**Kick-off: powered walking exoskeleton for a child**

Our children's hospital trains walking with children whose legs are too weak to carry them. The therapists need a powered exoskeleton worn on the trunk and both legs. It carries its own supply, and the child balances with forearm crutches. An attendant always walks alongside. The hospital's own workshop will build five a year, spares and trial units included.

**The wearer**
- Up to 25 kg. Hip to knee is 295 to 310 mm, knee to ankle 290 to 305 mm, and the ankle stands 75 mm above the floor. Lengths must be settable to within 6 mm.
- Hips up to 220 mm wide, thigh 90 mm and calf 80 mm.

**What it must do**
- Drive hip, knee and ankle in the walking plane: 30 N m rated, 76 N m in a stumble, 143 degrees a second.
- Travel far enough to sit: hip 15 degrees back to 90 forward, knee 0 to 90, ankle 15 down to 25 up.
- Carry 250 N on the pelvis support, also on one leg, and 250 N under each foot.
- Walk for an hour on 24 V at 100 W average.
- Let the child down slowly if power fails.
- Give the attendant an emergency stop in line with ISO 13850 that survives a 200 N blow.

**Limits**
- 13 kg complete, crutches included.
- 480 mm wide without crutches, to fit our therapy chairs.
- Indoor use, with sweat and daily wiping.
- Parts and materials for one unit: €25,000 at most.

The workshop is a precision machine shop with one fitter for assembly. There is no money for moulds or press tools.

# The design

## What one step asks of the frame

The hardest case is standing on one leg. The pelvis load acts 157 mm inside the hip's bearing, so 250 N × 0.157 m = 39 N m bends the hip sideways. The swing leg, trunk frame and supply add an estimated 20 N m. I design for 60 N m.

In the walking plane each joint needs 30 N m, and 76 N m in a stumble. The knee's 30 N m reaches the thigh 107 mm above its axis, as 30 / 0.107 = 280 N of strap pull.

## Where the motors sit

| Layout, at 76 N m | Result |
|---|---|
| Screw actuator along the limb, 50 mm crank | Over 90 degrees of knee the lever falls to 35 mm, so 2.2 kN; crank and actuator stand out in front of or behind the limb |
| Motors on the back, cables to pulleys of 40 mm radius | 1.9 kN in each cable, led past the hip to knee and ankle |
| Flat drive on each axis | No linkage and full torque at every angle, but its weight hangs on the leg |

The flat drive wins. All six joints share one motor and one gear set, so the shop buys thirty alike each year and stocks one spare of each. That serves the cost aim.

For the legs, a single outer bar would take the whole strap pull at 67 mm from the limb's middle: 280 N × 0.067 m = 19 N m of twist at every step. I add an inner bar with free hinges at knee and ankle. Its pivots help against this twist, it supports the foot from both sides, and it needs no second drive.

## Torque through a 90 mm disc

The 90 W motor gives 0.44 N m and reaches 2,590 rpm, though not both at once for long. I assume 70% gear efficiency.

| | Needed | Given |
|---|---|---|
| Rated torque | 30 N m | 0.44 × 100 × 0.7 = 31 N m; gear rated 34 |
| Stumble | 76 N m | drivers allow 76; gear bears 95 momentarily |
| Current at 76 N m | | 76 / (70 × 0.073 N m/A) = 15 A; driver peak 20 A |
| Speed | 143 deg/s | 2,590 / 100 × 6 = 155, held to 143 |
| Hip's sideways moment | 60 N m | crossed roller bearing, 205 N m static |

A ratio of 80 would give only 25 N m, and 160 only 97 degrees a second. A short-cup strain wave set fits 100 to 1 inside the disc. Knees and ankles carry less of the sideways moment, so they get a lighter four-point bearing.

Each bearing ring is clamped on a shim picked by measurement. The fitter gets about 0.04 mm of nip without chasing tight depths on the lathe. A lip seal, an O-ring and the sealed bearing keep the grease in.

## Ends of travel

The controller's ranges are -20 to 100 degrees at the hip, 0 to 100 at the knee and -20 to 30 at the ankle. One degree beyond, the arm meets a nylon block that crushes from about 65 N m, an estimate still to be tested. Behind it stands a doweled aluminium plate. It is turned over for the other leg and swapped for a longer one where a child's joint has less range.

## Bars, cuffs and the foot

- **Outer bars** are 22 mm wide. The thigh bar is 12 mm thick: at its upper screws, 60 N m on the net section, 16.5 × 12² / 6 = 396 mm³, gives 152 MPa. The bending falls off down the leg, so the shank bar is 8 mm and the extensions 9. Even the full 60 N m would put 269 MPa in an extension and about 410 in the shank bar, where keyway and first lock screw leave 146 mm³, against a yield of about 500.
- **Length** changes in 10 mm steps, twice in thigh and shank. Keys and ribs take the torque, so it doesn't rest on screw friction.
- **Thigh cuff.** The inner bar's half of the pull crosses to the driven bar here. With no help from the knee pivot, 140 N × 0.122 m over 26 × 5² / 6 mm³ is 158 MPa, and 400 at 76 N m. That calls for 5 mm 7075; 6061 would yield.
- **Stirrup.** Ankle torque twists its 72 × 3 mm run: 3 × 30,000 / (72 × 3²) = 139 MPa shear at 30 N m, equivalent to 240, and to 610 at 76 N m. Soft stainless would yield, so it is 420, hardened after folding.
- **Trunk.** Pelvic and chest bands are joined by two back posts and by the uprights above the hips. An upright is 14 mm thick. At its window the full 60 N m would give 184 MPa.

## Made without moulds

| Pieces | Material | Process |
|---|---|---|
| Housings, motor plates, hubs | 7075-T6 | turned, with the seats of housings and hubs in one chucking, then milled, drilled or broached |
| Arms, tabs, outer bars, uprights, strap links | 7075-T6 | milled from plate |
| Inner bars, stop plates, retainers | 7075-T6 | cut from sheet or plate, holes finished after |
| Thigh cuff | 7075-T6 | cut, rolled, drilled |
| Calf cuff, bands, posts | 6061-T6 | cut, rolled, drilled |
| Stirrups | 420 stainless | cut, folded, hardened |
| Shims, strap loops | 304 stainless | cut from foil or sheet |
| Tray | 5052-H32 | cut, one flange folded |
| Buffers, shrouds, clips, comb, sensor box | PA12 | powder printed |
| Pivot bushes; pins | phosphor bronze; 303 stainless | turned |
| Pads; straps | foam, leather, felt; webbing | cut and shaped |

At five a year, powder printing gives snap-in cable eyes and hooked buffers with no tool to pay for. Motors, gear sets, bearings, drivers, computer, battery, shoes, backpack and crutches are bought.

## Supply, looms and a slow let-down

The 24 V, 6 Ah battery has six pairs of cells in series, nominally 21.6 V, and so holds about 130 Wh. It sits in the backpack with the computer, six drivers and a power board. One 7 mm loom leads to each drive, those for knee and ankle down the outside of the leg, clear of child and seat. Their bows take the full joint travel at the longest setting: 260 mm from clip to clip at the hip and 210 at the knee.

A holding brake in each drive would add weight to the legs. Instead, two relays short each motor's phases whenever the drives are cut or the power fails. The joints then yield slowly, at an estimated 10 degrees a second.

The latching red stop sits on the pack's right side, within reach of an attendant who walks there. Releasing it restarts nothing; a separate start button does that. A 200 N blow acts 42 mm from the tray: 8,400 N mm / (136 × 2² / 6) = 93 MPa at the flange's root, if its whole length shares the load.

## Assembly and service

1. Measure the bearing seats and pick shims; build the gear side and motor side apart, then join them.
2. Fit stop plate, buffer, arm and encoder cover.
3. Join the drives with bars set to the child; add shoes, cuffs and straps.
4. Build the trunk frame with backpack and electrics, bolt both legs to it and fit the looms.
5. Test the stop and the shorts, then walk a dummy.

The pack's zipped flap opens onto plugs, fuses and charging socket. A crushed buffer lies under the drive's cover.

## Check against the brief

| Target | Verdict |
|---|---|
| 250 N on pelvis and feet | To be tested; by the sums above, thigh bar, extension and upright stay under 270 MPa and the shank bar at about 410. Those sums are static; fatigue at the holes has to be worked out before release |
| Leg lengths | Met: 295 to 315 and 290 to 310 mm, in 10 mm steps, so at most 5 mm off where 6 is allowed; the ankle stands at the 75 mm asked |
| Body widths | Met: 248, 101 and 92 mm inside the pads, for 220, 90 and 80 |
| Torque | To be tested: if the gear reaches 70% efficiency, the drive has only 3% to spare at 30 N m, and a capped motor runs hotter and may have to give less. The leg's load path at 76 N m is to be tested too |
| Speed | Met, except over the last 10 degrees of travel, where the drivers slow the joint to 40 degrees a second. Together with 30 N m it takes 30 × 2.5 / 0.7 = 107 W from a 90 W motor, so only briefly and with the battery well charged |
| Travel | Met at both ends: hip -20 to 100 degrees for -15 to 90, knee 0 to 100 for 0 to 90, ankle -20 to 30 for -15 to 25 |
| One hour at 100 W | To be tested: the battery holds about 130 Wh, but the computer halts the walk at 21 V, before it is empty. If less than 100 / 130 = 77% comes out by then, the battery needs more capacity |
| Slow let-down | To be tested |
| Stop, ISO 13850 and 200 N | To be tested under the blow; for ISO 13850 the switch must have direct-opening contacts, and the stop circuit's reliability has to be worked out |
| 13 kg | **Missed**: about 15.7 kg, with the motor caps still to come; motors and gear sets alone are 6 × 0.736 = 4.4 kg. Question to the hospital: is the extra weight acceptable, or could all six joints do with less torque and a drive that is over 2.7 / 6 = 0.45 kg lighter? |
| 480 mm width | Met: about 430 mm, which leaves 25 mm a side for motor caps and relays |
| Sweat and wiping | **Missed** until the motors are capped, then to be tested; most made metal parts are painted, stainless or of aluminium whose anodising must still be specified, but the bought motors are open at the rim. Each needs a closed cap, which also keeps fingers and hair off the spinning rotor. How it is held, and sealed round the motor's socket, has to be worked out; it costs some weight and width, and motor heating must be tested under it |
| €25,000 | Not costed; served by common drives, bought modules and printed parts, but a priced parts list must settle it before release |
| No moulds or press tools | Met |

Trade-offs, with what must change before release:
- The shorted motors slow a joint but don't lock it, and a joint with a broken loom is free. The attendant must be able to take the child's weight. The shorting relays must therefore move from the power board to the motors, where a torn loom cuts their coils and lets them close; room and weight there have to be worked out.
- The hip drive is 76 mm thick with its pad, the price of its bearing and arm.
- On one leg, with the child's whole weight on the frame, the swing foot may drop an estimated 28 mm and scuff, as the step clears the floor by only 18 mm before it lands. The walk must lift it at least 28 mm higher, with more bend at hip and knee. How the child then keeps her balance over one foot and the crutches has to be worked out, and a loaded dummy has to prove the clearance.
- A full-speed overrun may reach an estimated 115 N m, above the gear's momentary 95, so the gear is then inspected. The computer must therefore also cut the drives when a joint still runs faster than 60 degrees a second at 5 degrees before its end. The buffer lies 1 degree beyond the end, so relays and shorted motor have 6 / 143 = 0.04 s to brake ahead of it; whether the gear then stays below 95 has to be measured.
- The fillet at the stirrup's tongue is its most stressed spot and goes first on the load test.

Open points, none of them in the model that follows:
- Relays at the motors, motor caps, higher step, overrun cut-off: all four hold up its release.
- Fatigue at the holes, direct-opening stop contacts, the stop circuit's reliability, anodising and a priced parts list: to be settled before release too.
- Weight: release also waits for the hospital's answer.

design.py (build123d, millimetres) builds the pieces and their assembly, and ends with product, the parts list, where each made piece names the folder of its shop programs. Its other words: bodies: what moves as one, the first standing still; joins: how the copies of a body hold; joints: a tree, each at 0 in the pose drawn; stops: copies that meet at the end of a range; couples: gears, screws, belts and cables; cables: drawn only; order: each copy with the way it comes from, and how far; show: about six seconds of the product at work; beside: lies by the product; carries: the load of its use; yearly: how many are made in a year; spec: the ratings, loads, sizes and flows of such a product; drives: what moves each axis; tools: tool points with their payload; balances: it walks, flies, swims or balances; tolerances: datums, sizes and fits that matter, by piece. Part 1 of 4:

FILE: design.py
"""Powered walking exoskeleton for a child: trunk frame, two braced legs with six disc drives, backpack and crutches.

The wearer faces -x. Link frames have their origin on the link's upper axis, x backward and z up the link.
A drive's frame has z outward along its axis, z = 0 on the motor's face and x toward the upper link.
"""
import functools
import math
from bisect import bisect
from collections import defaultdict
from itertools import accumulate

from build123d import *


def polar(radius, angles):
    return [(radius * math.cos(math.radians(a)), radius * math.sin(math.radians(a))) for a in angles]


def both(*values):
    return [v * s for v in values for s in (1, -1)]


# ---------------------------------------------------------------- skeleton
LEFT, RIGHT = -1, 1
THIGH, SHANK, ANKLE_HEIGHT = 295, 290, 75
LEAN = 25  # of the trunk, forward
STRIDE = {LEFT: dict(hip=25, knee=24, ankle=24), RIGHT: dict(hip=51, knee=61, ankle=28)}  # flexion and toe-up
RANGE = dict(hip=(-20, 100), knee=(0, 100), ankle=(-20, 30))  # as far as the controller goes
FLEXION = dict(hip=1, knee=-1, ankle=1)  # the way it turns about +y
HIP_HEIGHT = ANKLE_HEIGHT + THIGH + SHANK * math.cos(math.radians(STRIDE[LEFT]["knee"]))
HIP_Y = 185  # middle of the body to the hip motor's face
CLEAR = {3: 3.4, 4: 4.5, 5: 5.5}
PITCH = {3: 0.5, 4: 0.7, 5: 0.8}
SUNK_HEAD = 2.24  # countersink, in screw diameters
LEAD_IN = 0.4
REAM_ROOM = 0.6  # a blind reamed hole is drilled so much deeper
BLIND_M5 = (11, 14)  # depths of the thread and of the drill's point

# ---------------------------------------------------------------- flat motor, 90 W
MOTOR_D, MOTOR_LENGTH = 90, 27
MOTOR_FLANGE_D, MOTOR_FLANGE_T = 52, 7
MOTOR_SCREWS = polar(20, (60, 180, 300))
MOTOR_BEARING = (10, 22, 6)  # bore, outside, width
MOTOR_TUBE_D, MOTOR_TUBE_TOP = 28, 21.5
STATOR_D, STATOR_Z, STATOR_TEETH, ROTOR_POLES = 78, (10.5, 19.5), 18, 24
ROTOR_Z, ROTOR_WALL, ROTOR_BOSS_D = (6.5, 25.5), 2, 42
HALL_Z, HALL_TAB_R, HALL_TAB_W = (4, 5.6), 57, 38
SOCKET_R, SOCKET = 51.5, (9.6, 18.6, 12.8)
PLUG_H, LATCH_Z, LATCH_BARB = 8, 10, 0.7
SOCKET_ANGLE = dict(hip=120, knee=-150, ankle=-30)  # from the upper link, forward
SHAFT_D, SHAFT_END_D, SHAFT_SHOULDER, SHAFT_END = 10, 8, -5.5, -13.8
KEY, KEY_LENGTH, KEY_Z, KEY_SEAT, KEYWAY_TOP = 2, 6, -9.6, 1.2, 5  # DIN 6885

# ---------------------------------------------------------------- short-cup strain wave set, size 20
# The peak is for a stumble, within the set's momentary 95 N m; the drivers hold repeated peaks to its 57 N m
RATIO, RATED, PEAK, SPEED = 100, 30, 76, 143  # N m and degrees a second, at the joint
RING_D, RING_TOP, RING_SEAT = 70, -8, -14
RING_SCREWS = polar(31, range(15, 360, 30))
CUP_D, CUP_WALL, CUP_FACE, CUP_BOSS_D, CUP_BOSS_T, CUP_BORE = 50.8, 0.6, -22, 32, 2, 16
CUP_SCREWS = polar(12, range(0, 360, 40))
CUP_WASHER_T = 1
GENERATOR_BORE, GENERATOR_T = 20, 5.2
GENERATOR_SCREWS = polar(13, range(45, 360, 90))

# ---------------------------------------------------------------- drive parts
FLANGE_D, BARREL_D = 95, 81
HOUSING_TOP, FLANGE_UNDER = -10, -13
# Each ring of the output bearing is clamped on a shim, cut from foils of 0.15 to 0.55 in steps of 0.05.
# The fitter measures ring and seat, and picks the one that gives the nip
SHIM_T, SHIM_W, BEARING_NIP = 0.3, 2, 0.04
BALL_D, BALLS, ROLLER_D, ROLLERS = 3.2, 32, 4, 36
CUP_ROOM_D = 57
O_RING_CORD, O_RING_GROOVE = 1.5, (2, 1.15)  # width, depth
LUG_R, LUG_W, LUG_TOP, LUG_FILLET = 60, 49, -24, 6.5
LUG_RELIEF = 3  # a round groove takes the notch out of the lug's root
TAB_SCREWS = polar(51.5, (-22, -11, 0, 11, 22))
TAB_DOWELS, TAB_DOWEL_LENGTH = [(54.5, y) for y in both(15)], 16  # they take the drive's torque into the tab
FLANGE_SCREW_R = 43.5
PLATE_HOLES = polar(FLANGE_SCREW_R, range(15, 360, 30))  # the motor can be clocked in steps of 30 degrees
PLATE_SCREW_ANGLES, SPARE_ANGLES = both(45, 135), both(75, 105, 165)
FLANGE_HOLES = polar(FLANGE_SCREW_R, PLATE_SCREW_ANGLES + SPARE_ANGLES)
EAR_T, EAR_W, EAR_ANGLES = 4, 32, both(15)  # clips and the sensor's bracket hang under the flange by two screws
RETAINER_T, RETAINER_BORE, RETAINER_D = 2.5, 60, 81
RETAINER_R, RETAINER_ANGLES = 36.5, both(24, 45, 66, 91, 122, 145, 168)
RETAINER_SCREWS = polar(RETAINER_R, RETAINER_ANGLES)
# A stop plate fills the arc that the arm doesn't sweep, and carries the cover. It is turned over for the other leg,
# and is changed for a longer one where a child's joint has less range. Angles are forward from the upper link
FAN, RUN_OUT, ARM_GAP = 40, 1, 0.5  # the arm's root spreads so far to each side, and meets a buffer so far past the range
STOP_DOWELS = dict(hip=(10, -80), knee=(110, -10), ankle=(80, -80))  # one behind each face
STOP_SCREWS = dict(hip=(-24, -45, -66, -91), knee=(24, 45, 66, 91), ankle=(-91, -45, 24, 66))
STOP_DEPTH, STOP_HOLES, STOP_CORNER = 8.5, polar(RETAINER_R, both(10, 80, 110)), 2
# A nylon block at each end of the plate crushes from about 65 N m on, and takes up the rotor's energy before the gearing ratchets.
# A cradle joins the two and hooks over the plate's corners; the buffer is changed after an overrun
BUFFER_ARC, BUFFER_R, BUFFER_H = 22, (33.5, 39.5), 5.6
CRADLE_ARC, CRADLE_R, CRADLE_PLAY = 2.5, (28.3, 40.3), 0.2
ANKLE_BUFFER_R = (31, CRADLE_R[1])  # the stirrup is thinner than an arm, so its blocks are wider
SHROUD_D, SHROUD_WALL = 86, 2  # it turns with the arm and shuts the way to the stops
BLIND_THREAD, BLIND_DRILL = 7, 8  # depths of the housing's M3 holes
PLATE_WEB, PLATE_STEP, PLATE_WALL_D, PLATE_FLANGE_T, PLATE_RIM = 3.5, 1.5, 75, 4, (56, 3.5)
SEAL_D, SEAL_W, SHAFT_HOLE = 14, 3, 11.5
GENERATOR_HUB_D, GENERATOR_HUB_END = 35, -14
HUB_SHOULDER_D, HUB_SPIGOT_D = 54.5, 18
HUB_SCREWS, HUB_DOWEL = polar(20.5, range(30, 360, 60)), (-20.5, 0)
HUB_POCKETS, HUB_POCKET_D, HUB_FLOOR = [(0, 0), *polar(19.5, range(-120, 121, 60))], 7, 2  # they save weight
DOWEL_D, DOWEL_SEAT, DOWEL_FIT, DOWEL_SLIP, DOWEL_LENGTH, DOWEL_DEPTH = 4, 3.98, 4.02, 4.1, 8, 5
MAGNET_D, MAGNET_T, MAGNET_POCKET, MAGNET_LIFT = 6, 3, 6.1, 3.5  # lift: over the encoder board's bed
COVER_T, COVER_RECESS, COVER_RECESS_D = 2.5, 1.3, 52  # the cover bears the wearer's leg and holds the encoder
COVER_SCREWS = polar(RETAINER_R, both(*STOP_SCREWS["knee"]))
ENCODER_X, ENCODER_W, ENCODER_T, ENCODER_PLAY = -9, 16, 0.8, 0.1
ENCODER_HEAD, ENCODER_HEAD_W, ENCODER_CORNER = (44, 56), 48, 1.5  # it lies outside the shroud, with a socket at each end
DRIVE_PAD_T = 2


class Stage:
    """The output side of a drive, as it follows from its bearing (bore, outside, width), the housing's bottom and the arm."""

    def __init__(self, bearing, bottom, arm_t, seat_step):
        self.bore, self.outside, self.width = bearing
        self.bottom, self.arm_t, self.stop_t = bottom, arm_t, arm_t + 2 * ARM_GAP
        self.bearing_low = bottom - BEARING_NIP
        self.bearing_top = self.bearing_low + self.width
        self.seat_top = self.bearing_top + SHIM_T
        self.retainer_face = bottom - RETAINER_T
        self.hub_face = self.retainer_face - ARM_GAP
        self.bar_seat = self.hub_face + seat_step
        self.cover_top = self.retainer_face - self.stop_t
        self.hub_end = self.cover_top - COVER_RECESS + MAGNET_LIFT
        self.dowel_length = STOP_DEPTH + RETAINER_T + self.stop_t - 1


# Standing on one leg bends the hip sideways with 60 N m
HIP_STAGE = Stage((50, 66, 8), bottom=-32, arm_t=9, seat_step=0)  # crossed rollers
LEG_STAGE = Stage((50.8, 63.5, 6.35), bottom=-30, arm_t=5, seat_step=1)  # four-point contact
STAGE = dict(hip=HIP_STAGE, knee=LEG_STAGE, ankle=LEG_STAGE)

# Half sections (r, z, chamfer) of the turned parts
PLATE_SECTION = [
    (SEAL_D / 2, 0, LEAD_IN), (MOTOR_FLANGE_D / 2, 0), (MOTOR_FLANGE_D / 2, PLATE_RIM[1], LEAD_IN), (PLATE_RIM[0] / 2, PLATE_RIM[1]), (PLATE_RIM[0] / 2, -PLATE_STEP),
    (PLATE_WALL_D / 2, -PLATE_STEP, 1), (PLATE_WALL_D / 2, HOUSING_TOP + PLATE_FLANGE_T), (FLANGE_D / 2, HOUSING_TOP + PLATE_FLANGE_T, LEAD_IN), (FLANGE_D / 2, HOUSING_TOP, LEAD_IN),
    (RING_D / 2, HOUSING_TOP, LEAD_IN), (RING_D / 2, -PLATE_WEB), (SHAFT_HOLE / 2, -PLATE_WEB), (SHAFT_HOLE / 2, -SEAL_W), (SEAL_D / 2, -SEAL_W)]
GENERATOR_HUB_SECTION = [
    (SHAFT_END_D / 2, SHAFT_SHOULDER, 0.3), (GENERATOR_HUB_D / 2, SHAFT_SHOULDER, 0.3), (GENERATOR_HUB_D / 2, RING_TOP), (GENERATOR_BORE / 2, RING_TOP),
    (GENERATOR_BORE / 2, GENERATOR_HUB_END, LEAD_IN), (SHAFT_END_D / 2, GENERATOR_HUB_END)]


def housing_section(stage):
    return [(RING_D / 2 + O_RING_GROOVE[0], HOUSING_TOP), (FLANGE_D / 2, HOUSING_TOP, LEAD_IN), (FLANGE_D / 2, LUG_TOP), (LUG_R, LUG_TOP, LEAD_IN), (LUG_R, stage.bottom, LEAD_IN),
            (stage.outside / 2, stage.bottom, LEAD_IN), (stage.outside / 2, stage.seat_top), (CUP_ROOM_D / 2, stage.seat_top), (CUP_ROOM_D / 2, RING_SEAT), (RING_D / 2, RING_SEAT),
            (RING_D / 2, HOUSING_TOP - O_RING_GROOVE[1], LEAD_IN), (RING_D / 2 + O_RING_GROOVE[0], HOUSING_TOP - O_RING_GROOVE[1])]


def output_hub_section(stage):
    spigot = HUB_SPIGOT_D / 2 - 0.01
    return [(0, CUP_FACE + CUP_BOSS_T), (CUP_BORE / 2, CUP_FACE + CUP_BOSS_T, LEAD_IN), (CUP_BORE / 2, CUP_FACE), (HUB_SHOULDER_D / 2, CUP_FACE, 0.3), (HUB_SHOULDER_D / 2, stage.bearing_top),
            (stage.bore / 2, stage.bearing_top), (stage.bore / 2, stage.hub_face, LEAD_IN), (spigot, stage.hub_face), (spigot, stage.hub_end, LEAD_IN), (0, stage.hub_end)]


def spacer_section(stage):
    inside, low, high = stage.bore / 2 + 0.1, stage.hub_face - BEARING_NIP, stage.bearing_low - SHIM_T
    return [(inside, high, 0.3), (HUB_SHOULDER_D / 2, high), (HUB_SHOULDER_D / 2, low), (inside, low)]


# ---------------------------------------------------------------- outer bars: 22 wide, M5 at 10 mm pitch
BAR_W, BAR_PITCH, BAR_START, BAR_CORNER = 22, 10, 57, 2
THIGH_T, SHANK_T, EXTENSION_T = 12, 8, 9  # the sideways bending falls off down the leg
BAR_SCREWS = (63, 73)  # from a drive's axis
GROWTH = 2 * BAR_PITCH  # thigh and shank stand at their shortest, and can be set one or two holes longer
RIB_H, GROOVE_PLAY, FLANK_BAND = 5, 0.06, 0.016  # ribs on tab, arm and bracket take the bar's torque
GROOVE_W = BAR_W + GROOVE_PLAY
SPLICE_KEY_W, SPLICE_KEY_H, SPLICE_DEPTH = 10, 2, 2.1  # a key on the extension lies in the bar's keyway, and takes the torque at any length
TAB_FOOT, TAB_TIP, TAB_T = (40, 25), (80.5, 15), 10  # x, half width
TAB_FLOOR = LUG_TOP + TAB_T
ARM_HUB_D, ARM_W, ARM_SEAT_X, FAN_R = 54.5, 30, 44, SHROUD_D / 2 + 1
KNEE_ARM = dict(stage=LEG_STAGE, end=82, holes=BAR_SCREWS)
HIP_ARM = dict(stage=HIP_STAGE, end=KNEE_ARM["end"] + GROWTH, holes=range(BAR_SCREWS[0], BAR_SCREWS[1] + GROWTH + 1, BAR_PITCH))  # the thigh's length is set here
EXTENSION_HOLES = [87 + BAR_PITCH * k for k in range(6)]  # from the lower drive's axis
EXTENSION_END, BAR_SHORT = EXTENSION_HOLES[-1] + 6, TAB_TIP[0] + 1  # a bar ends so far from the lower drive's axis
THIGH_BAR_Y = HIP_Y + HIP_STAGE.bar_seat  # inner face
KNEE_Y = THIGH_BAR_Y + THIGH_T - TAB_FLOOR
SHANK_BAR_Y = KNEE_Y + LEG_STAGE.bar_seat
DRIVE_Y = dict(hip=HIP_Y, knee=KNEE_Y, ankle=SHANK_BAR_Y + SHANK_T - TAB_FLOOR)
SPLICE_Y = dict(thigh=THIGH_BAR_Y + THIGH_T + EXTENSION_T, shank=SHANK_BAR_Y + SHANK_T + EXTENSION_T)  # the extensions' outer faces
# The shells are narrower than their pads, so that their rims stay 25 apart behind a fully bent knee
THIGH_CUFF_AT, CALF_CUFF_AT, CUFF_SCREWS = 188, 113, both(BAR_PITCH)  # below the link's upper axis
CUFF_H, CUFF_PAD_H, CUFF_PAD_AT = dict(thigh=36, shank=32), dict(thigh=54, shank=46), dict(thigh=195, shank=108)
THIGH_LOCKS, SHANK_LOCKS = (158, 168), (153, 163, 183, 193)  # screws through the extension; the shank's length is set here
BAR_CLIP_AT = dict(thigh=208, shank=173)
THIGH_BAR = dict(thick=THIGH_T, length=THIGH, clear=[*BAR_SCREWS, *(THIGH_CUFF_AT + v for v in CUFF_SCREWS)], tapped=[*THIGH_LOCKS, THIGH_CUFF_AT, BAR_CLIP_AT["thigh"]])
SHANK_BAR = dict(thick=SHANK_T, length=SHANK, clear=[*BAR_SCREWS, *(CALF_CUFF_AT + v for v in CUFF_SCREWS)], tapped=[CALF_CUFF_AT, *range(SHANK_LOCKS[0], 204, BAR_PITCH)])

# ---------------------------------------------------------------- inner bars and their pivots
INNER_W, INNER_T, INNER_THIGH_Y = 18, 4, 23
BUSH_D, BUSH_PRESS_D, BUSH_FLANGE, PIVOT_D, PIVOT_HEAD, PIVOT_PLAY = 10, 10.04, (15, 1), 8, (14, 2.5), 0.15
PIVOT_KEY_HOLES, PIVOT_KEY = polar(5, (0, 180)), (1.6, 1.2)  # diameter and depth, for a pin spanner
INNER_SHANK_Y = INNER_THIGH_Y + INNER_T + BUSH_FLANGE[1]
INNER_ANKLE_Y, LAP_SCREWS = INNER_SHANK_Y - INNER_T, (46, 66)  # above the ankle; the lap follows the shank's length
INNER_THIGH_TOP = 131  # above the knee
SHIN_STRAPS_AT = (139, 205)
SPUR = ((56, 0), (-6, 36))  # root and tip of the spur behind the inner knee hinge
INNER_THIGH_THREADS = [THIGH - THIGH_CUFF_AT + v for v in (0, *CUFF_SCREWS)]
INNER_SHANK_THREADS = [*range(LAP_SCREWS[0] - GROWTH, LAP_SCREWS[1] + 1, BAR_PITCH), *(SHANK - CALF_CUFF_AT + v for v in (0, *CUFF_SCREWS)), *(SHANK - v for v in SHIN_STRAPS_AT)]
BUSH_SECTION = [(PIVOT_D / 2, 0, 0.3), (BUSH_PRESS_D / 2, 0, 0.3), (BUSH_PRESS_D / 2, INNER_T), (BUSH_FLANGE[0] / 2, INNER_T), (BUSH_FLANGE[0] / 2, INNER_T + BUSH_FLANGE[1]), (PIVOT_D / 2, INNER_T + BUSH_FLANGE[1])]
PIVOT_SECTION = [(0, -PIVOT_PLAY - PIVOT_HEAD[1]), (PIVOT_HEAD[0] / 2, -PIVOT_PLAY - PIVOT_HEAD[1], 0.6), (PIVOT_HEAD[0] / 2, -PIVOT_PLAY), (PIVOT_D / 2 - 0.025, -PIVOT_PLAY),
                 (PIVOT_D / 2 - 0.025, INNER_T + BUSH_FLANGE[1], 0.3), (0, INNER_T + BUSH_FLANGE[1])]

# ---------------------------------------------------------------- looms and their clips
LOOM_D, LEAD_D = 7, 3
EYE_GRIP, EYE_MOUTH = 0.95, 0.75  # of a cable's diameter: it is pressed in through the mouth, and the eye grips its sleeve
PLUG_Z = HALL_Z[1] + SOCKET[2] + PLUG_H / 2
CLIP_ANGLE = dict(hip=90, knee=-90, ankle=-75)  # from the upper link, forward
CLIP_X, CLIP_W, CLIP_R = (48, 59), 10, 54.5
CLIP_EYES = dict(ankle=-9.5, knee=-1, tail=16, own=PLUG_Z)
LEAD_CLIP_R = 52
BAR_CLIP_X, BAR_CLIP_FOOT, BAR_CLIP_LIFT, BAR_CLIP_EYES = 10, 5, 3, dict(ankle=9, knee=17.5)

# ---------------------------------------------------------------- stirrup and shoe
STIRRUP_T, STIRRUP_BEND, STIRRUP_K, STIRRUP_Z = 3, 6, 0.43, 4  # hardened, since the ankle's torque twists it
STIRRUP_PILOT = HUB_SPIGOT_D + 0.1  # with room for what the quench moves
STIRRUP_OUTER_Y, STIRRUP_INNER_Y = DRIVE_Y["ankle"] + LEG_STAGE.hub_face, INNER_ANKLE_Y + INNER_T + BUSH_FLANGE[1]
FOOT_Y = (STIRRUP_OUTER_Y + STIRRUP_INNER_Y) / 2
STIRRUP_FLAT = (STIRRUP_OUTER_Y - STIRRUP_INNER_Y) / 2 - STIRRUP_T - STIRRUP_BEND  # middle to the start of a bend
STIRRUP_RUN, STIRRUP_SHOULDER = (-42, 30), 46  # front and rear edge of the wide run that takes the ankle's torque to the sole
TONGUE_X, TONGUE_W = (-68, STIRRUP_RUN[1]), 40
SOLE_SCREWS = [(x, y) for x in (-56, 18) for y in both(11)]
SOLE_TOP, SHOE_WALL, INSOLE_T = 17, 2.5, 2
SOLE_OUTLINE = [(37, 0, 35), (-85, 6, 37), (-128, -3, 35), (-90, -6, 37)]  # circles (x, y, r) of a right shoe
SHOE_ROWS = [(-161, -33, 27, 0, 44, 3, SOLE_TOP), (-115, -38, 36, 0, 47, 3, SOLE_TOP), (-88, -40, 40, 0, 51, 2.7, SOLE_TOP), (-58, -38, 39, 0, 66, 2.5, SOLE_TOP),
             (-30, -36, 37, 0, 82, 3, SOLE_TOP), (10, -34, 34, 0, 78, 4, SOLE_TOP), (69, -32, 32, 0, 80, 4, SOLE_TOP)]
SHOE_MOUTH = (16, 43, 26)  # middle, half length, half width
LACES = [(-80, 53.5), (-70, 58), (-60, 64), (-50, 71), (-40, 78)]
SHOE_SEAMS, SHOE_WELT = (-112, 28), 11  # toe cap and heel counter; height of the welt's groove

# ---------------------------------------------------------------- trunk frame
UPRIGHT_T = 14  # it bears the wearer sideways when she stands on one leg
UPRIGHT_TOP, UPRIGHT_HEAD, UPRIGHT_WINDOW = 177, (14, 32), (144, 30, 12)
HEAD_Z = UPRIGHT_TOP - UPRIGHT_HEAD[0] / 2
HEAD_SCREWS, HEAD_DOWELS = ([(HEAD_Z, y) for y in both(v)] for v in (5, 12))
UPRIGHT_SCREWS, UPRIGHT_TRAVEL = (89, 99), 10  # the brace stands at its lowest
BRACKET_T, BRACKET_W, BRACKET_X, BRACKET_FILLET = 9, 30, (57, 84, 106), 4.5  # foot, web, top; the looms pass between foot and tab
BRACKET_SCREWS = [(x, v) for x in (62, 74) for v in both(9.5)]
PELVIC_Z, PELVIC_H, PELVIC_T, PELVIC_Y, PELVIC_BACK, PELVIC_R = 54, 50, 5, 135, 101, 55
BRACKET_STEP = HIP_Y + TAB_FLOOR - PELVIC_Y
CHEST_Z, CHEST_H, CHEST_T, CHEST_Y, CHEST_BACK, CHEST_R = 230, 40, 4, 113, 84, 39
POST_Y, POST_W, POST_T, POST_Z, POST_BEND, POST_CRANK = 45, 20, 6, (32, 268), 52, (80, 138)  # spacing and width
POST_SCREWS = dict(pelvic=[PELVIC_Z + v for v in both(14)], chest=[CHEST_Z + v for v in both(10)], tray=[145, 260])
WING_X, WING_T, KNOBS_X = (-20, 48), 2, (8, 36)
BELT_FRONT, WAIST_Z, WAIST_FRONT, CHEST_STRAP_Z, CHEST_FRONT = -122, 120, -110, 283, -60
BELT_REACH = 41  # the belt's slots lie ahead of the hip drives, where a finger can turn its end
LINK_W, LINK_T, LINK_WEB_W = 14, 6, 22
LINK_SCREWS = [*((KNOBS_X[0], v) for v in both(13)), (sum(KNOBS_X) / 2, 0)]  # they tie the link to the chest band; the knobs only set the wing
LINK_THREADS = {5: [(0, x) for x in KNOBS_X], 4: [(CHEST_STRAP_Z - CHEST_Z, KNOBS_X[0]), *((z, x) for x, z in LINK_SCREWS)]}  # up from the band's middle, and backward
LINK_FOOT_SCREWS, LINK_FOOT_DOWELS = ([(z - CHEST_Z - drop, y) for z, y in row for drop in (0, UPRIGHT_TRAVEL)] for row in (HEAD_SCREWS, HEAD_DOWELS))  # a row for each height
LINK_BLOCK = (12, UPRIGHT_HEAD[1], HIP_Y + TAB_FLOOR - CHEST_Y - LINK_T)  # dowelled between the link and the upright's head
BLOCK_DOWEL_LENGTH, BLOCK_DOWEL_DEPTH = 12, 7
SPACER_D, SPACER_T = 12, 6
WEB_T, PAD_T, LEATHER_T, FELT_T = 1, 6, 3, 4
WEB_LAP = WEB_T + 0.5  # where hook and loop tape joins two layers
LOOP_T, LOOP_BAR, LOOP_SLOT, LOOP_REACH = 3, 4, 4, 21  # reach: from its screw to the bar that the strap pulls on
CUFF_MIDDLE, CUFF_FRONT = 4, -11
CUFF_T = dict(thigh=5, shank=4)  # the thigh's carries its strap's pull from the freely hinged inner bar to the driven one
STRAP_END = 20  # of webbing behind its screw
WASHER = (4.3, 12, 1)  # ISO 7093, M4

# ---------------------------------------------------------------- backpack and electrics
PACK_FRONT, PACK_WALL, PACK_MID = CHEST_BACK + POST_T, 3, 150
PACK_ZIP, ZIP_W = 168, 6  # the zip runs behind the controls and the looms' outlets
PACK_ROWS = [(z, -w, w, front, back, (3, 12), PACK_MID) for z, w, front, back in (
    (42, 104, 118, 180), (82, 116, 113, 186), (142, 121, PACK_FRONT, 191), (230, 123, PACK_FRONT, 199), (320, 123, PACK_FRONT, 208), (406, 121, PACK_FRONT, 216), (446, 108, 104, 218))]
PACK_SHAPE = dict(rows=PACK_ROWS, start=(20, "flat"), end=(24, "flat"), at=Plane((0, 0, 0), x_dir=(0, 0, 1), z_dir=(1, 0, 0)))
HARNESS_Y, HARNESS_W, HARNESS_T, PACK_BELT_Z, PACK_BELT_FRONT = 72, 48, 7, 193, -90
BINDING, PACK_SEAM, PIPING = (5, 9.5), (110, 130), (2.5, 1.2)  # width and thickness of the straps' bound edges; x and lower end of the piped seam; its width and height
PACK_VENTS = [(y, 418) for y in range(-32, 33, 16)]  # eyelets let the warm air out
LOOM_X, LOOM_Z = 138, dict(hip=79.5, knee=72, ankle=64.5)  # the looms leave by a bound slot in each side
PACK_OUTLET = (14, 38)
TRAY_T, TRAY_BEND, TRAY_K = 2, 2, 0.38
TRAY_X = PACK_FRONT + SPACER_T  # on spacers that pass through the bag
TRAY_TOP = TRAY_X + TRAY_T
TRAY_Z, TRAY_W, TRAY_FLANGE = (137, 411), 220, 60
DRIVER, DRIVER_Z = (50, 24, 48), 175
DRIVERS_Y = dict(ankle=14.5, knee=43.5, hip=72.5)
DRIVER_SCREWS, DRIVER_PLUG, DRIVER_SOCKET, DRIVER_PLUGS_AT = both(17), (10, 16, 21), (6, 13, 17), both(12.5)  # the plugs face the flap
DRIVER_LATCH_W, DRIVER_LATCH_Y, DRIVER_CATCH = 5, (8.8, 9.8), 3  # the latch's inner and outer face, and the depth at which it catches
COMB_X, COMB_Z, COMB_FOOT, SENSOR_LEAD_Y = TRAY_TOP + DRIVER[0] + DRIVER_PLUG[0] / 2, (133, 137), (12, 12, 4.5), -88
COMB_SCREWS = [(COMB_Z[1] + COMB_FOOT[0] / 2, y) for y in (-58, 0, 58)]
# The board lies in the valley between the drivers and the battery, which stand higher and take a fall
BOARD_W, BOARD_V, BOARD_T, BOARD_Z, BOARD_LIFT = 200, (-59, 46), 1.6, 261, 8
TRAY_WINDOW_ROWS, TRAY_WINDOW_COLUMNS = [(DRIVER_Z, 24), (BOARD_Z - 41, 38)], [(0, 76), *((y, 50) for y in both(73))]  # middle and size
BOARD_SCREWS = [*((u, v) for u in both(95) for v in (-13, 41)), *((u, -13) for u in both(32)), (0, 41)]
BOARD_COLUMNS, BOARD_OUTLET_V, OUTLET_LEADS = dict(ankle=16, knee=48, hip=80), -24, (-6, 8)  # supply and phases leave each driver's outlet side by side
BOARD_PLUGS = dict(battery=(0, 20), switch=(9.5, 41), stop=(21, 41), start=(32.5, 41), walk=(45.5, 41), computer=(72, 41))
BOARD_PLUG_H, INLET_PITCH = 12, 7.2
BATTERY, BATTERY_AT, BATTERY_EAR = (46, 122, 76), (-47, 359), (12, 4)  # six pairs of 18650 cells and their protection in a hard case
BATTERY_SCREWS = [(v, w) for v in both(40) for w in both((BATTERY[2] + BATTERY_EAR[0]) / 2)]
COMPUTER, COMPUTER_AT = (27, 94, 100), (62, 359)
COMPUTER_SOCKET_Z, COMPUTER_SOCKETS = 319, dict(supply=44, sensor=24)
COMPUTER_SCREWS = [(v, w) for v in both(35) for w in both(40)]
PANEL_X, PANEL_Z = 138, (268, 404)  # an attendant walks beside the child and works the controls
STOP_BUTTON_Z, STOP_HOLE, LEGEND_D = 322, 16.2, 45
SWITCH_Z, SWITCH_HOLE = 364, (13, 19.4)  # cut-out of a 21 x 15 rocker
START_Z, START_HOLE = 282, 7.2
WALK_Z, WALK_HOLE = 389, 16.2  # this button starts and halts the walk, and its ring flashes a warning
WALK_BARREL, WALK_THREAD_L, WALK_DEPTH, WALK_NUT = 16, 15, 26, 18
WALK_HEAD, WALK_HEAD_H, WALK_RING, WALK_BUTTON, WALK_RAISE, WALK_TRAVEL = 18, 2, 14.4, 12, 0.3, 2.5
WALK_TABS, WALK_TAB_L = [(0, 0), *polar(4, range(0, 360, 90))], 7
STOP_PANEL_Y = TRAY_W / 2 + TRAY_BEND + TRAY_T
# The box stands on a metal bracket, whose end takes a seat's load, and far enough out for a hand to lie between it and the thigh bar
SENSOR_ANGLE, SENSOR_X, SENSOR_W, SENSOR_Z, SENSOR_WALL = -150, (50, 104), 54, (8, 24), 2
SENSOR_FLOOR, SENSOR_WEB, SENSOR_SKID = SENSOR_Z[0] + SENSOR_WALL, (48, 53), 109
SENSOR_COVER_X, SENSOR_SCREWS, SENSOR_UNIT, SENSOR_UNIT_X, SENSOR_LEAD_X = 66, [(96, 15), (96, -15)], (22, 30, 11), 78, 58
SENSOR_UNIT_SCREWS = [(SENSOR_UNIT_X, y) for y in both(10)]

# ---------------------------------------------------------------- crutches
CRUTCH_D, CRUTCH_LEG, CRUTCH_ARM, CRUTCH_BEND, CRUTCH_TIP_R = 22, 612, 224, 19, 17
CRUTCH_COLLARS, CRUTCH_JAW = (48, 292), 26  # above the tip; reach of the cuff's socket
CRUTCH_PLACES = {LEFT: ((-436, -250), (-283, -225, 595)), RIGHT: ((-318, 400), (-228, 250, 625))}  # tip on the floor; a point of the tube at the grip


# ================================================================ shapes that many pieces share
def chamfered(section):
    """The corners of a half section, with each chamfer worked out."""
    corners = []
    for before, (r, z, *cut), after in zip([section[-1], *section], section, [*section[1:], section[0]]):
        for other in (before, after) if cut else ():
            share = cut[0] / math.dist((r, z), other[:2])
            corners.append((r + (other[0] - r) * share, z + (other[1] - z) * share))
        corners += [] if cut else [(r, z)]
    return corners


def half_section(section):
    with BuildSketch(Plane.XZ) as half:
        with BuildLine():
            Polyline(*chamfered(section), close=True)
        make_face()
    return half.sketch


def ring_section(bore, outside, low, high, edge=0.0):
    cut = (edge,) if edge else ()
    return half_section([(bore / 2, low, *cut), (outside / 2, low, *cut), (outside / 2, high, *cut), (bore / 2, high, *cut)])


def circles(places, diameter, z=0.0):
    with BuildSketch(Plane.XY.offset(z)) as spots:
        with Locations(*places):
            Circle(diameter / 2)
    return spots.sketch


def sector(first, last, radius):
    """A wedge about the origin between two angles, which reaches past radius."""
    with BuildSketch() as wedge:
        Polygon((0, 0), *polar(2 * radius, [first + (last - first) * k / 4 for k in range(5)]), align=None)
    return wedge.sketch


def blind_m5():
    """What drill and tap take out of a blind hole that goes in along -z."""
    (thread, point), core = BLIND_M5, 5 - PITCH[5]
    section = half_section([(0, 0), (2.5, 0), (2.5, -thread), (core / 2, -thread), (core / 2, 0.3 * core - point), (0, -point)])
    return Solid.revolve(section.face(), 360, Axis.Z)


def open_eye(diameter, depth):
    """The cut for a cable, with its mouth toward +y."""
    with BuildSketch() as cut:
        Circle(EYE_GRIP * diameter / 2)
        Rectangle(EYE_MOUTH * diameter, depth, align=(Align.CENTER, Align.MIN))
    return cut.sketch


def along(positions):
    return [(x, 0) for x in positions]


def course(wheels):
    """The straights (heading, start, end) of a strip led round circles (x, y, r); it turns left where r is positive."""
    runs = []
    for (x0, y0, r0), (x1, y1, r1) in zip(wheels, wheels[1:]):
        a = math.atan2(y1 - y0, x1 - x0) - math.asin((r1 - r0) / math.hypot(x1 - x0, y1 - y0))
        way = Vector(math.cos(a), math.sin(a))
        runs.append((way, Vector(x0, y0) - left_of(way) * r0, Vector(x1, y1) - left_of(way) * r1))
    return runs


def left_of(way):
    return Vector(-way.Y, way.X)


def run_at(wheels, x, y):
    """The number of the straight that passes nearest (x, y), and the distance along it."""
    spots = [min(max((Vector(x, y) - a).dot(way), 0), (b - a).length) for way, a, b in course(wheels)]
    gaps = [(a + way * s - Vector(x, y)).length for (way, a, _), s in zip(course(wheels), spots)]
    return (k := gaps.index(min(gaps))), spots[k]


def lining(wheels, first, last, offset, lead):
    """A course that runs offset to the left of the circles first to last, and lead further on at both ends."""
    (way_in, _, start), (way_out, end, _) = course(wheels)[first - 1], course(wheels)[last]
    a, b = start + left_of(way_in) * offset - way_in * lead, end + left_of(way_out) * offset + way_out * lead
    return [(a.X, a.Y, 0), *((x, y, r - offset) for x, y, r in wheels[first:last + 1]), (b.X, b.Y, 0)]


def lap_on(wheel, angle, run=5):
    """A strap's end, closed with hook and loop tape: it lies on the layer below round a circle as far as angle, and runs on straight."""
    x, y, r = wheel
    (u, v), way = polar(1, [angle])[0], math.copysign(1, r)
    radius = abs(r) + WEB_LAP
    return [(x, y, way * radius), (x + radius * u - way * run * v, y + radius * v + way * run * u, 0)]


def folded_back(wheel, y, thick=LOOP_T, angle=200, run=5, reach=LOOP_REACH):
    """From wheel through a loop at y, round its bar, and back round the wheel."""
    turn, lead = (thick + WEB_T) / 2, 5
    entry = (-reach - lead, y - turn - lead)
    return [wheel, (*entry, -lead), (-reach, y, turn), (*entry, lead + 2 * turn), *lap_on((*wheel[:2], -wheel[2]), angle, run)]


def symmetric(half):
    return [(x, -y, r) for x, y, r in reversed(half)] + half


def strip_section(wheels, thick):
    runs = course(wheels)
    with BuildSketch() as section:
        with BuildLine():
            for side in both(thick / 2):
                for (way, a, b), following in zip(runs, [*runs[1:], None]):
                    Line(a + left_of(way) * side, b + left_of(way) * side)
                    if following:
                        TangentArc(b + left_of(way) * side, following[1] + left_of(following[0]) * side, tangent=way)
            for way, end in ((runs[0][0], runs[0][1]), (runs[-1][0], runs[-1][2])):
                Line(end + left_of(way) * thick / 2, end - left_of(way) * thick / 2)
        make_face()
    return section.sketch


def strip(wheels, thick, width, corner=0, holes=(), slots=(), sunk=()):
    """A band, strap or pad bent along a course. holes: (x, y, z, diameter); slots: (x, y, length across the strip);
    sunk: (x, y, z, screw, side), countersunk on the course's left (1) or right (-1)."""
    runs = course(wheels)

    def plane(x, y, z, side=1):
        k, s = run_at(wheels, x, y)
        return Plane(runs[k][1] + runs[k][0] * s + Vector(0, 0, z), x_dir=(0, 0, 1), z_dir=left_of(runs[k][0]) * side)

    with BuildPart() as band:
        extrude(strip_section(wheels, thick), amount=width / 2, both=True)
        if corner:
            tips = [end + Vector(0, 0, z) for end in (runs[0][1], runs[-1][2]) for z in both(width / 2)]
            fillet([e for e in band.edges() if min((e.center() - tip).length for tip in tips) < 0.01], corner)
        for x, y, z, diameter in holes:
            with BuildSketch(plane(x, y, z)):
                Circle(diameter / 2)
            extrude(amount=thick / 2 + 0.01, both=True, mode=Mode.SUBTRACT)
        for x, y, z, size, side in sunk:
            with Locations(plane(x, y, z, side).offset(thick / 2)):
                CounterSinkHole(CLEAR[size] / 2, size * SUNK_HEAD / 2, thick + 0.01, 90)
        for x, y, length in slots:
            with BuildSketch(plane(x, y, 0)):
                RectangleRounded(length, LOOP_SLOT, 1)
            extrude(amount=thick, both=True, mode=Mode.SUBTRACT)
    return band.part


def wrapped(wheels, shrink=0.0):
    """The outline that is stretched round circles (x, y, r)."""
    runs = course([(x, y, r - shrink) for x, y, r in [*wheels, wheels[0]]])
    with BuildSketch() as outline:
        with BuildLine():
            for (way, a, b), following in zip(runs, [*runs[1:], runs[0]]):
                Line(a, b)
                TangentArc(b, following[1], tangent=way)
        make_face()
    return outline.sketch


def allowance(thick, radius, k):
    return math.pi / 2 * (radius + k * thick)


def fold_up(blank, thick, radius, k, starts):
    """A blank with flanges folded up square along x; starts: the y at which each bend begins."""
    flat = extrude(blank, amount=thick, dir=(0, 0, 1), mode=Mode.PRIVATE)
    parts = []
    for y in starts:
        way = math.copysign(1, y)
        flat, rest = (flat.split(Plane((0, y, 0), z_dir=(0, way, 0)), keep) for keep in (Keep.BOTTOM, Keep.TOP))
        root = rest.faces().sort_by(Axis.Y)[0 if way > 0 else -1]
        hinge, end = Axis((0, y, thick + radius), (way, 0, 0)), y + way * allowance(thick, radius, k)
        flange = rest.split(Plane((0, end, 0), z_dir=(0, way, 0)), Keep.TOP)
        parts += [Solid.revolve(root, 90, hinge), flange.translate((0, y - end, 0)).rotate(hinge, 90)]
    return flat.fuse(*parts).clean()


def loft_section(x, y0, y1, z0, z1, n, mid, side):
    """The outline across X at x, widest at height mid. n: 2 an ellipse, 6 nearly square; (above, below)."""
    y, half, edges = (y0 + y1) / 2, (y1 - y0) / 2, []
    for high, power in zip((z1 - mid, z0 - mid), n):
        turns = [k * math.pi / 400 for k in range(401)]
        rise = [abs(math.sin(t)) ** (2 / power) if 0 < k < 400 else 0 for k, t in enumerate(turns)]
        fine = [Vector(x, y + half * math.copysign(abs(math.cos(t)) ** (2 / power), math.cos(t)), mid + high * r) for t, r in zip(turns, rise)]
        run = [0, *accumulate((b - a).length for a, b in zip(fine, fine[1:]))]
        spots = [(bisect(run, s := run[-1] * k / 16) - 1, s) for k in range(1, 16)]
        points = [fine[0], *(fine[i] + (fine[i + 1] - fine[i]) * ((s - run[i]) / (run[i + 1] - run[i])) for i, s in spots), fine[-1]]
        ways = [Vector(0, 0, way * high).normalized() * (run[-1] / 16) for way in (1, -1)]
        edges.append(Edge.make_spline(points, ways, parameters=list(range(17)), scale=False))
    return Wire([edges[0], Edge.make_line((x, y0, mid), (x, y1, mid))] if side else edges)


def closing_rows(row, depth, how):
    """Rows that close an end over depth: a "dome", a barrel about "z", or "flat" with an edge of that radius."""
    x, y0, y1, z0, z1, n, mid = row
    y, rows = (y0 + y1) / 2, []
    for f in (0.12, 0.2, 0.3, 0.4, 0.5, 0.6, 0.7, 0.8, 0.87, 0.93, 0.97, 0.99, 1):
        fy, fz = {"dome": (f, f), "z": (f, 1 - (1 - f) ** 4 * 0.3), "flat": (1, 1)}[how]
        edge = abs(depth) * (1 - f) * (how == "flat")
        rows.append((x + depth * (1 - math.sqrt(1 - f * f)), y + (y0 - y) * fy + edge, y + (y1 - y) * fy - edge, mid + (z0 - mid) * fz + edge, mid + (z1 - mid) * fz - edge, n, mid))
    return rows


def even_rows(rows):
    """Rows at even steps, on curves that pass through the given ones and never overshoot them."""
    flat = [(*r[:5], *(r[5] if isinstance(r[5], tuple) else (r[5], r[5])), r[6]) for r in rows]
    steps = [math.hypot(b[0] - a[0], max(abs(v - u) for u, v in zip(a[1:5], b[1:5]))) for a, b in zip(flat, flat[1:])]
    rates = [[(v - u) / h for u, v in zip(a, b)] for a, b, h in zip(flat, flat[1:], steps)]
    slopes = [rates[0], *([2 * p * q / (p + q) if p * q > 0 else 0 for p, q in zip(a, b)] for a, b in zip(rates, rates[1:])), rates[-1]]
    out, count = [], 56
    for i in range(count):
        s, k = i * sum(steps) / (count - 1), 0
        while k < len(steps) - 1 and s > steps[k]:
            s, k = s - steps[k], k + 1
        t, h = s / steps[k], steps[k]
        r = [(1 + 2 * t) * (1 - t) ** 2 * a + t * (1 - t) ** 2 * h * p + t * t * (3 - 2 * t) * b + t * t * (t - 1) * h * q for a, b, p, q in zip(flat[k], flat[k + 1], slopes[k], slopes[k + 1])]
        out.append((*r[:5], (r[5], r[6]), r[7]))
    return out


def lofted(rows, start, end, wall=0.0, side=0, at=Plane.XY):
    """A smooth solid along X through rows (x, y0, y1, z0, z1, n, mid). With wall: the room inside; with side: only what lies above mid."""
    near = [(rows[max(k - 1, 0)], rows[min(k + 1, len(rows) - 1)]) for k in range(len(rows))]
    rows = [(r[0], *(r[i] + wall * math.hypot(1, (b[i] - a[i]) / (b[0] - a[0])) * (1 if i % 2 else -1) for i in range(1, 5)), *r[5:]) for r, (a, b) in zip(rows, near)]
    for way, (depth, how) in ((1, start), (-1, end)):
        first, *rest = rows[::way]
        rows = (closing_rows((first[0] + way * wall, *first[1:]), way * (depth - wall), how) + rest)[::way]
    return Solid.make_loft([at * loft_section(*r[:6], r[6] - side * (1 + bool(wall)), side) for r in even_rows(rows)])


def slice_of(solid, x, width):
    return solid.split(Plane.YZ.offset(x - width / 2), Keep.TOP).split(Plane.YZ.offset(x + width / 2), Keep.BOTTOM)


# ================================================================ courses of the bands, straps and pads
def cuff(inner_y, outer_y, height, thick):
    """Tapped for the outer bar and countersunk for the inner one, so that no screw stands proud under the pad; the strap's screw ends in a plain hole."""
    middle, radius = (inner_y + outer_y) / 2, (outer_y - inner_y - thick) / 2
    return dict(wheels=[(CUFF_FRONT, middle - radius, 0), (CUFF_MIDDLE, middle, radius), (CUFF_FRONT, middle + radius, 0)], thick=thick, width=height, corner=5,
                holes=[(0, inner_y, 0, CLEAR[4]), *((0, outer_y, z, 5) for z in CUFF_SCREWS)], sunk=[(0, inner_y, z, 4, 1) for z in CUFF_SCREWS])


def pad_in(band, last, lead, width=None):
    return dict(wheels=lining(band["wheels"], 1, last, (band["thick"] + PAD_T) / 2, lead), thick=PAD_T, width=width or band["width"], corner=5)


def leg_strap(inner_y, wheel, loop_y, width):
    y = inner_y - WEB_T / 2
    return dict(wheels=[(STRAP_END, y, 0), (-INNER_W / 2, y + 4, -4), *folded_back(wheel, loop_y + LOOP_T / 2)], thick=WEB_T, width=width, holes=[(0, y, 0, 4.2)])


def shin_strap(outer_y, back, half=BAR_W / 2):
    inner, outer, r = INNER_SHANK_Y - WEB_T / 2, outer_y + WEB_T / 2, 3
    wheels = [(3 - BAR_W / 2, outer, 0), (half, outer - r, -r), (back + SHIN[2], SHIN[1], SHIN[2]), (INNER_W / 2, inner + r, -r), (-INNER_W / 2, inner + r, -r), SHIN, (-half, outer + WEB_LAP - r, -r)]
    return dict(wheels=wheels + lining(wheels, 1, 1, WEB_LAP, 0)[1:2] + lap_on(wheels[2], 0), thick=WEB_T, width=15, holes=[(0, inner, 0, 4.2)])


def trunk_band(front, y, back, radius, thick):
    wheel = (back - radius, y - radius, radius - thick / 2)
    return symmetric([wheel, (front, y - thick / 2, 0)])


CLINCH = {3: (4.2, 6.3, 1.5), 5: (6.4, 8.7, 2)}  # shank, body, height of self-clinching nuts
THIGH_CUFF = cuff(INNER_THIGH_Y + INNER_T, THIGH_BAR_Y, CUFF_H["thigh"], CUFF_T["thigh"])
CALF_CUFF = cuff(INNER_SHANK_Y + INNER_T, SHANK_BAR_Y, CUFF_H["shank"], CUFF_T["shank"])
THIGH_CUFF_PAD = pad_in(THIGH_CUFF, 1, CUFF_MIDDLE - CUFF_FRONT, CUFF_PAD_H["thigh"])
CALF_CUFF_PAD = pad_in(CALF_CUFF, 1, CUFF_MIDDLE - CUFF_FRONT, CUFF_PAD_H["shank"])
SHIN = (-4, 86, -45)  # the round of the shin
THIGH_STRAP = leg_strap(INNER_THIGH_Y, (-10, 87, -57), SPLICE_Y["thigh"], 25)
CALF_STRAP = leg_strap(INNER_SHANK_Y, SHIN, SHANK_BAR_Y + SHANK_T, 15)

SHIN_STRAP, ANKLE_STRAP = shin_strap(SHANK_BAR_Y + SHANK_T, 50), shin_strap(SPLICE_Y["shank"], 42, TAB_TIP[1] - 2)  # this one also goes round the tab's tip
THIGH_PAD = dict(wheels=lining(THIGH_STRAP["wheels"], 2, 2, -(WEB_T + LEATHER_T) / 2, 20), thick=LEATHER_T, width=54, corner=19)
SHIN_PAD = dict(wheels=lining(SHIN_STRAP["wheels"], 5, 5, -(WEB_T + LEATHER_T) / 2, 16), thick=LEATHER_T, width=176, corner=15)
SHIN_PAD_AT = 135
PELVIC_BAND = dict(wheels=trunk_band(-BELT_REACH - 5, PELVIC_Y, PELVIC_BACK, PELVIC_R, PELVIC_T), thick=PELVIC_T, width=PELVIC_H, corner=8,
                   holes=[(PELVIC_BACK, y, z - PELVIC_Z, 5) for y in both(POST_Y) for z in POST_SCREWS["pelvic"]],
                   sunk=[(v, y, x - PELVIC_Z, 4, 1) for x, v in BRACKET_SCREWS for y in both(PELVIC_Y)],
                   slots=[(LOOP_SLOT / 2 - BELT_REACH, y, 27) for y in both(PELVIC_Y)])
PELVIC_PAD = pad_in(PELVIC_BAND, 2, PELVIC_BACK - PELVIC_R + BELT_REACH - 8)
CHEST_BAND = dict(wheels=trunk_band(-2, CHEST_Y, CHEST_BACK, CHEST_R, CHEST_T), thick=CHEST_T, width=CHEST_H, corner=6,
                  holes=[(x, y, 0, CLEAR[5]) for x in KNOBS_X for y in both(CHEST_Y)] + [(CHEST_BACK, y, z - CHEST_Z, 5) for y in both(POST_Y) for z in POST_SCREWS["chest"]],
                  sunk=[(x, y, z, 4, 1) for x, z in LINK_SCREWS for y in both(CHEST_Y)])
CHEST_BAND_PAD = pad_in(CHEST_BAND, 2, 47)
# The posts lie behind both bands, and a pad covers each between them
POST_FOOT, POST_HEAD = PELVIC_BACK + POST_T / 2, CHEST_BACK + POST_T / 2
BACK_POST = dict(wheels=[(POST_FOOT, POST_Z[0], 0), (POST_FOOT - POST_BEND, POST_CRANK[0], POST_BEND), (POST_HEAD + POST_BEND, POST_CRANK[1], -POST_BEND), (POST_HEAD, POST_Z[1], 0)],
                 thick=POST_T, width=POST_W, corner=4,
                 sunk=[(x, z, 0, 5, side) for x, name, side in ((POST_FOOT, "pelvic", -1), (POST_HEAD, "chest", -1), (POST_HEAD, "tray", 1)) for z in POST_SCREWS[name]])
POST_PAD = dict(wheels=[*lining(BACK_POST["wheels"], 1, 2, (POST_T + PAD_T) / 2, 0.5)[:-1], (CHEST_BACK - PAD_T / 2, CHEST_Z - CHEST_H / 2 - 1, 0)], thick=PAD_T, width=40)
WAIST_LOOP_Y = HIP_Y + TAB_FLOOR + UPRIGHT_T
HIP_BELT = dict(wheels=symmetric(folded_back((BELT_FRONT + 70, 35, -70), PELVIC_Y - PELVIC_T / 2, PELVIC_T, 180, 25, BELT_REACH)), thick=WEB_T, width=25)
WAIST_STRAP = dict(wheels=symmetric(folded_back((WAIST_FRONT + 70, 35, -70), WAIST_LOOP_Y + LOOP_T / 2, LOOP_T, 180, 10)), thick=WEB_T, width=38)
BELT_PAD = dict(wheels=lining(HIP_BELT["wheels"], 5, 6, -(WEB_T + LEATHER_T) / 2, 22), thick=LEATHER_T, width=52, corner=20)
WAIST_PAD = dict(wheels=lining(WAIST_STRAP["wheels"], 5, 6, -(WEB_T + FELT_T) / 2, 26), thick=FELT_T, width=80, corner=25)
CHEST_STRAP_Y = CHEST_Y + LINK_T + WEB_T / 2
CHEST_ROUNDS = [(x, y * (CHEST_STRAP_Y - 60), -60) for x, y in ((CHEST_FRONT + 60, 1), (23, 1), (23, -1), (CHEST_FRONT - WEB_LAP + 60, -1))]
CHEST_STRAP = dict(wheels=[(CHEST_FRONT, -55, 0), *CHEST_ROUNDS, *lap_on(CHEST_ROUNDS[0], 135)], thick=WEB_T, width=25, holes=[(KNOBS_X[0], y, 0, 4.2) for y in both(CHEST_STRAP_Y)])
BACK_PAD = dict(wheels=symmetric([(83 - (WEB_T + FELT_T) / 2 - 44, 52, 44), (30, 106, 0)]), thick=FELT_T, width=50, corner=20)
BREAST_PAD = (54, 92)


# ================================================================ made pieces: the drive
def make_motor_plate():
    with BuildPart() as plate:
        revolve(half_section(PLATE_SECTION), Axis.Z)
        extrude(circles(MOTOR_SCREWS, CLEAR[4]), amount=-PLATE_WEB, mode=Mode.SUBTRACT)
        extrude(circles(PLATE_HOLES, 3, HOUSING_TOP), amount=PLATE_FLANGE_T, mode=Mode.SUBTRACT)
    return plate.part


def barrel_outline():
    """The housing below its flange: the barrel, and the root of the lug."""
    with BuildSketch() as outline:
        Circle(BARREL_D / 2)
        Rectangle(LUG_R + 1, LUG_W, align=(Align.MIN, Align.CENTER))
        fillet([v for v in outline.vertices() if 0 < v.X < BARREL_D / 2 - 1], LUG_FILLET)
    return outline.sketch


def housing(stage):
    with BuildPart() as case:
        with BuildSketch(Plane.XZ):
            add(Plane.XZ.to_local_coords(half_section(housing_section(stage))))
            with Locations((FLANGE_D / 2, LUG_TOP + LUG_RELIEF)):
                Circle(LUG_RELIEF, mode=Mode.SUBTRACT)
        revolve(axis=Axis.Z)
        with BuildSketch(Plane.XY.offset(stage.bottom)):
            Circle(LUG_R + 10)
            add(barrel_outline(), mode=Mode.SUBTRACT)
        extrude(amount=FLANGE_UNDER - stage.bottom, mode=Mode.SUBTRACT)
        for places, face, way in ((RING_SCREWS, RING_SEAT, -1), (RETAINER_SCREWS, stage.bottom, 1)):
            extrude(circles(places, 3, face), amount=way * BLIND_THREAD, mode=Mode.SUBTRACT)
            extrude(circles(places, 3 - PITCH[3], face), amount=way * BLIND_DRILL, mode=Mode.SUBTRACT)
        extrude(circles(STOP_HOLES, DOWEL_SEAT, stage.bottom), amount=STOP_DEPTH, mode=Mode.SUBTRACT)
        extrude(circles(STOP_HOLES, DOWEL_D - 0.2, stage.bottom), amount=STOP_DEPTH + REAM_ROOM, mode=Mode.SUBTRACT)
        for places, diameter in ((TAB_SCREWS, 4), (TAB_DOWELS, DOWEL_SEAT)):
            extrude(circles(places, diameter, stage.bottom), amount=LUG_TOP - stage.bottom, mode=Mode.SUBTRACT)
        extrude(circles(FLANGE_HOLES, CLEAR[3], FLANGE_UNDER), amount=HOUSING_TOP - FLANGE_UNDER, mode=Mode.SUBTRACT)
    return case.part


def make_housing():
    return housing(LEG_STAGE)


def make_hip_housing():
    return housing(HIP_STAGE)


def make_generator_hub():
    with BuildPart() as hub:
        revolve(half_section(GENERATOR_HUB_SECTION), Axis.Z)
        with BuildSketch(Plane.XY.offset(SHAFT_SHOULDER)):  # keyway to DIN 6885
            Rectangle(KEYWAY_TOP, KEY, align=(Align.MIN, Align.CENTER))
        extrude(amount=GENERATOR_HUB_END - SHAFT_SHOULDER, mode=Mode.SUBTRACT)
        with Locations(*((x, y, SHAFT_SHOULDER) for x, y in GENERATOR_SCREWS)):
            CounterSinkHole(CLEAR[3] / 2, 3 * SUNK_HEAD / 2, counter_sink_angle=90)
    return hub.part


def output_hub(stage):
    face, floor = stage.hub_face, stage.hub_face + HUB_FLOOR
    with BuildPart() as hub:
        revolve(half_section(output_hub_section(stage)), Axis.Z)
        extrude(circles(CUP_SCREWS + HUB_SCREWS, 4, face), amount=CUP_FACE - face, mode=Mode.SUBTRACT)
        extrude(circles([HUB_DOWEL], DOWEL_SEAT, face), amount=DOWEL_DEPTH, mode=Mode.SUBTRACT)
        extrude(circles([HUB_DOWEL], DOWEL_D - 0.2, face), amount=DOWEL_DEPTH + REAM_ROOM, mode=Mode.SUBTRACT)
        extrude(circles(HUB_POCKETS, HUB_POCKET_D, floor), amount=CUP_FACE + CUP_BOSS_T - floor, mode=Mode.SUBTRACT)
        extrude(circles([(0, 0)], MAGNET_POCKET, stage.hub_end), amount=MAGNET_T, mode=Mode.SUBTRACT)
    return hub.part


def make_output_hub():
    return output_hub(LEG_STAGE)


def make_hip_output_hub():
    return output_hub(HIP_STAGE)


def bearing_spacer(stage):
    with BuildPart() as spacer:
        revolve(half_section(spacer_section(stage)), Axis.Z)
    return spacer.part


def make_bearing_spacer():
    return bearing_spacer(LEG_STAGE)


def make_hip_bearing_spacer():
    return bearing_spacer(HIP_STAGE)


def shim(bore):
    with BuildPart() as foil:
        with BuildSketch():
            Circle(bore / 2 + SHIM_W)
            Circle(bore / 2, mode=Mode.SUBTRACT)
        extrude(amount=SHIM_T)
    return foil.part


def make_housing_shim():
    return shim(LEG_STAGE.outside - 0.2 - 2 * SHIM_W)


def make_hip_housing_shim():
    return shim(HIP_STAGE.outside - 0.2 - 2 * SHIM_W)


def make_hub_shim():
    return shim(LEG_STAGE.bore + 0.2)


def make_hip_hub_shim():
    return shim(HIP_STAGE.bore + 0.2)


def make_bearing_retainer():
    with BuildPart() as retainer:
        revolve(ring_section(RETAINER_BORE, RETAINER_D, 0, RETAINER_T), Axis.Z)
        extrude(circles(STOP_HOLES, DOWEL_SLIP), amount=RETAINER_T, mode=Mode.SUBTRACT)
        with Locations(*(Location((x, y, 0), (180, 0, 0)) for x, y in RETAINER_SCREWS)):
            CounterSinkHole(CLEAR[3] / 2, 3 * SUNK_HEAD / 2, counter_sink_angle=90)
    return retainer.part


def stop_angles(joint):
    """Where the arm points as it meets the front and the rear buffer."""
    front, rear = sorted(180 - FLEXION[joint] * angle for angle in RANGE[joint])
    return front - RUN_OUT, rear + RUN_OUT


def unswept(joint, short):
    """The wedge that stays so many degrees short of the arm's root at both stops; x toward the upper link and y forward."""
    front, rear = stop_angles(joint)
    return sector(rear + FAN + short - 360, front - FAN - short, RETAINER_D)


def stop_outline(joint, play=0.0):
    with BuildSketch() as outline:
        Circle(RETAINER_D / 2)
        Circle(RETAINER_BORE / 2 - play, mode=Mode.SUBTRACT)
        add(unswept(joint, BUFFER_ARC), mode=Mode.INTERSECT)
        chamfer(outline.edges().sort_by(SortBy.LENGTH)[-1].vertices(), STOP_CORNER)
    return outline.sketch


def stop_plate(joint):
    with BuildPart() as plate:
        with BuildSketch():
            add(stop_outline(joint))
            add(circles(polar(RETAINER_R, STOP_DOWELS[joint]), DOWEL_SLIP), mode=Mode.SUBTRACT)
            add(circles(polar(RETAINER_R, STOP_SCREWS[joint]), CLEAR[3]), mode=Mode.SUBTRACT)
        extrude(amount=STAGE[joint].stop_t / 2, both=True)
    return plate.part


def make_hip_stop():
    return stop_plate("hip")


def make_knee_stop():
    return stop_plate("knee")


def make_ankle_stop():
    return stop_plate("ankle")


def buffer(joint, radii=BUFFER_R):
    with BuildPart() as nylon:
        for (inside, outside), short, height in ((CRADLE_R, BUFFER_ARC - CRADLE_ARC, STAGE[joint].stop_t - 2 * CRADLE_PLAY), (radii, 0, BUFFER_H)):
            with BuildSketch():
                Circle(outside)
                Circle(inside, mode=Mode.SUBTRACT)
                add(unswept(joint, short), mode=Mode.INTERSECT)
                add(stop_outline(joint, CRADLE_PLAY), mode=Mode.SUBTRACT)
            extrude(amount=height / 2, both=True)
    return nylon.part


def make_hip_buffer():
    return buffer("hip")
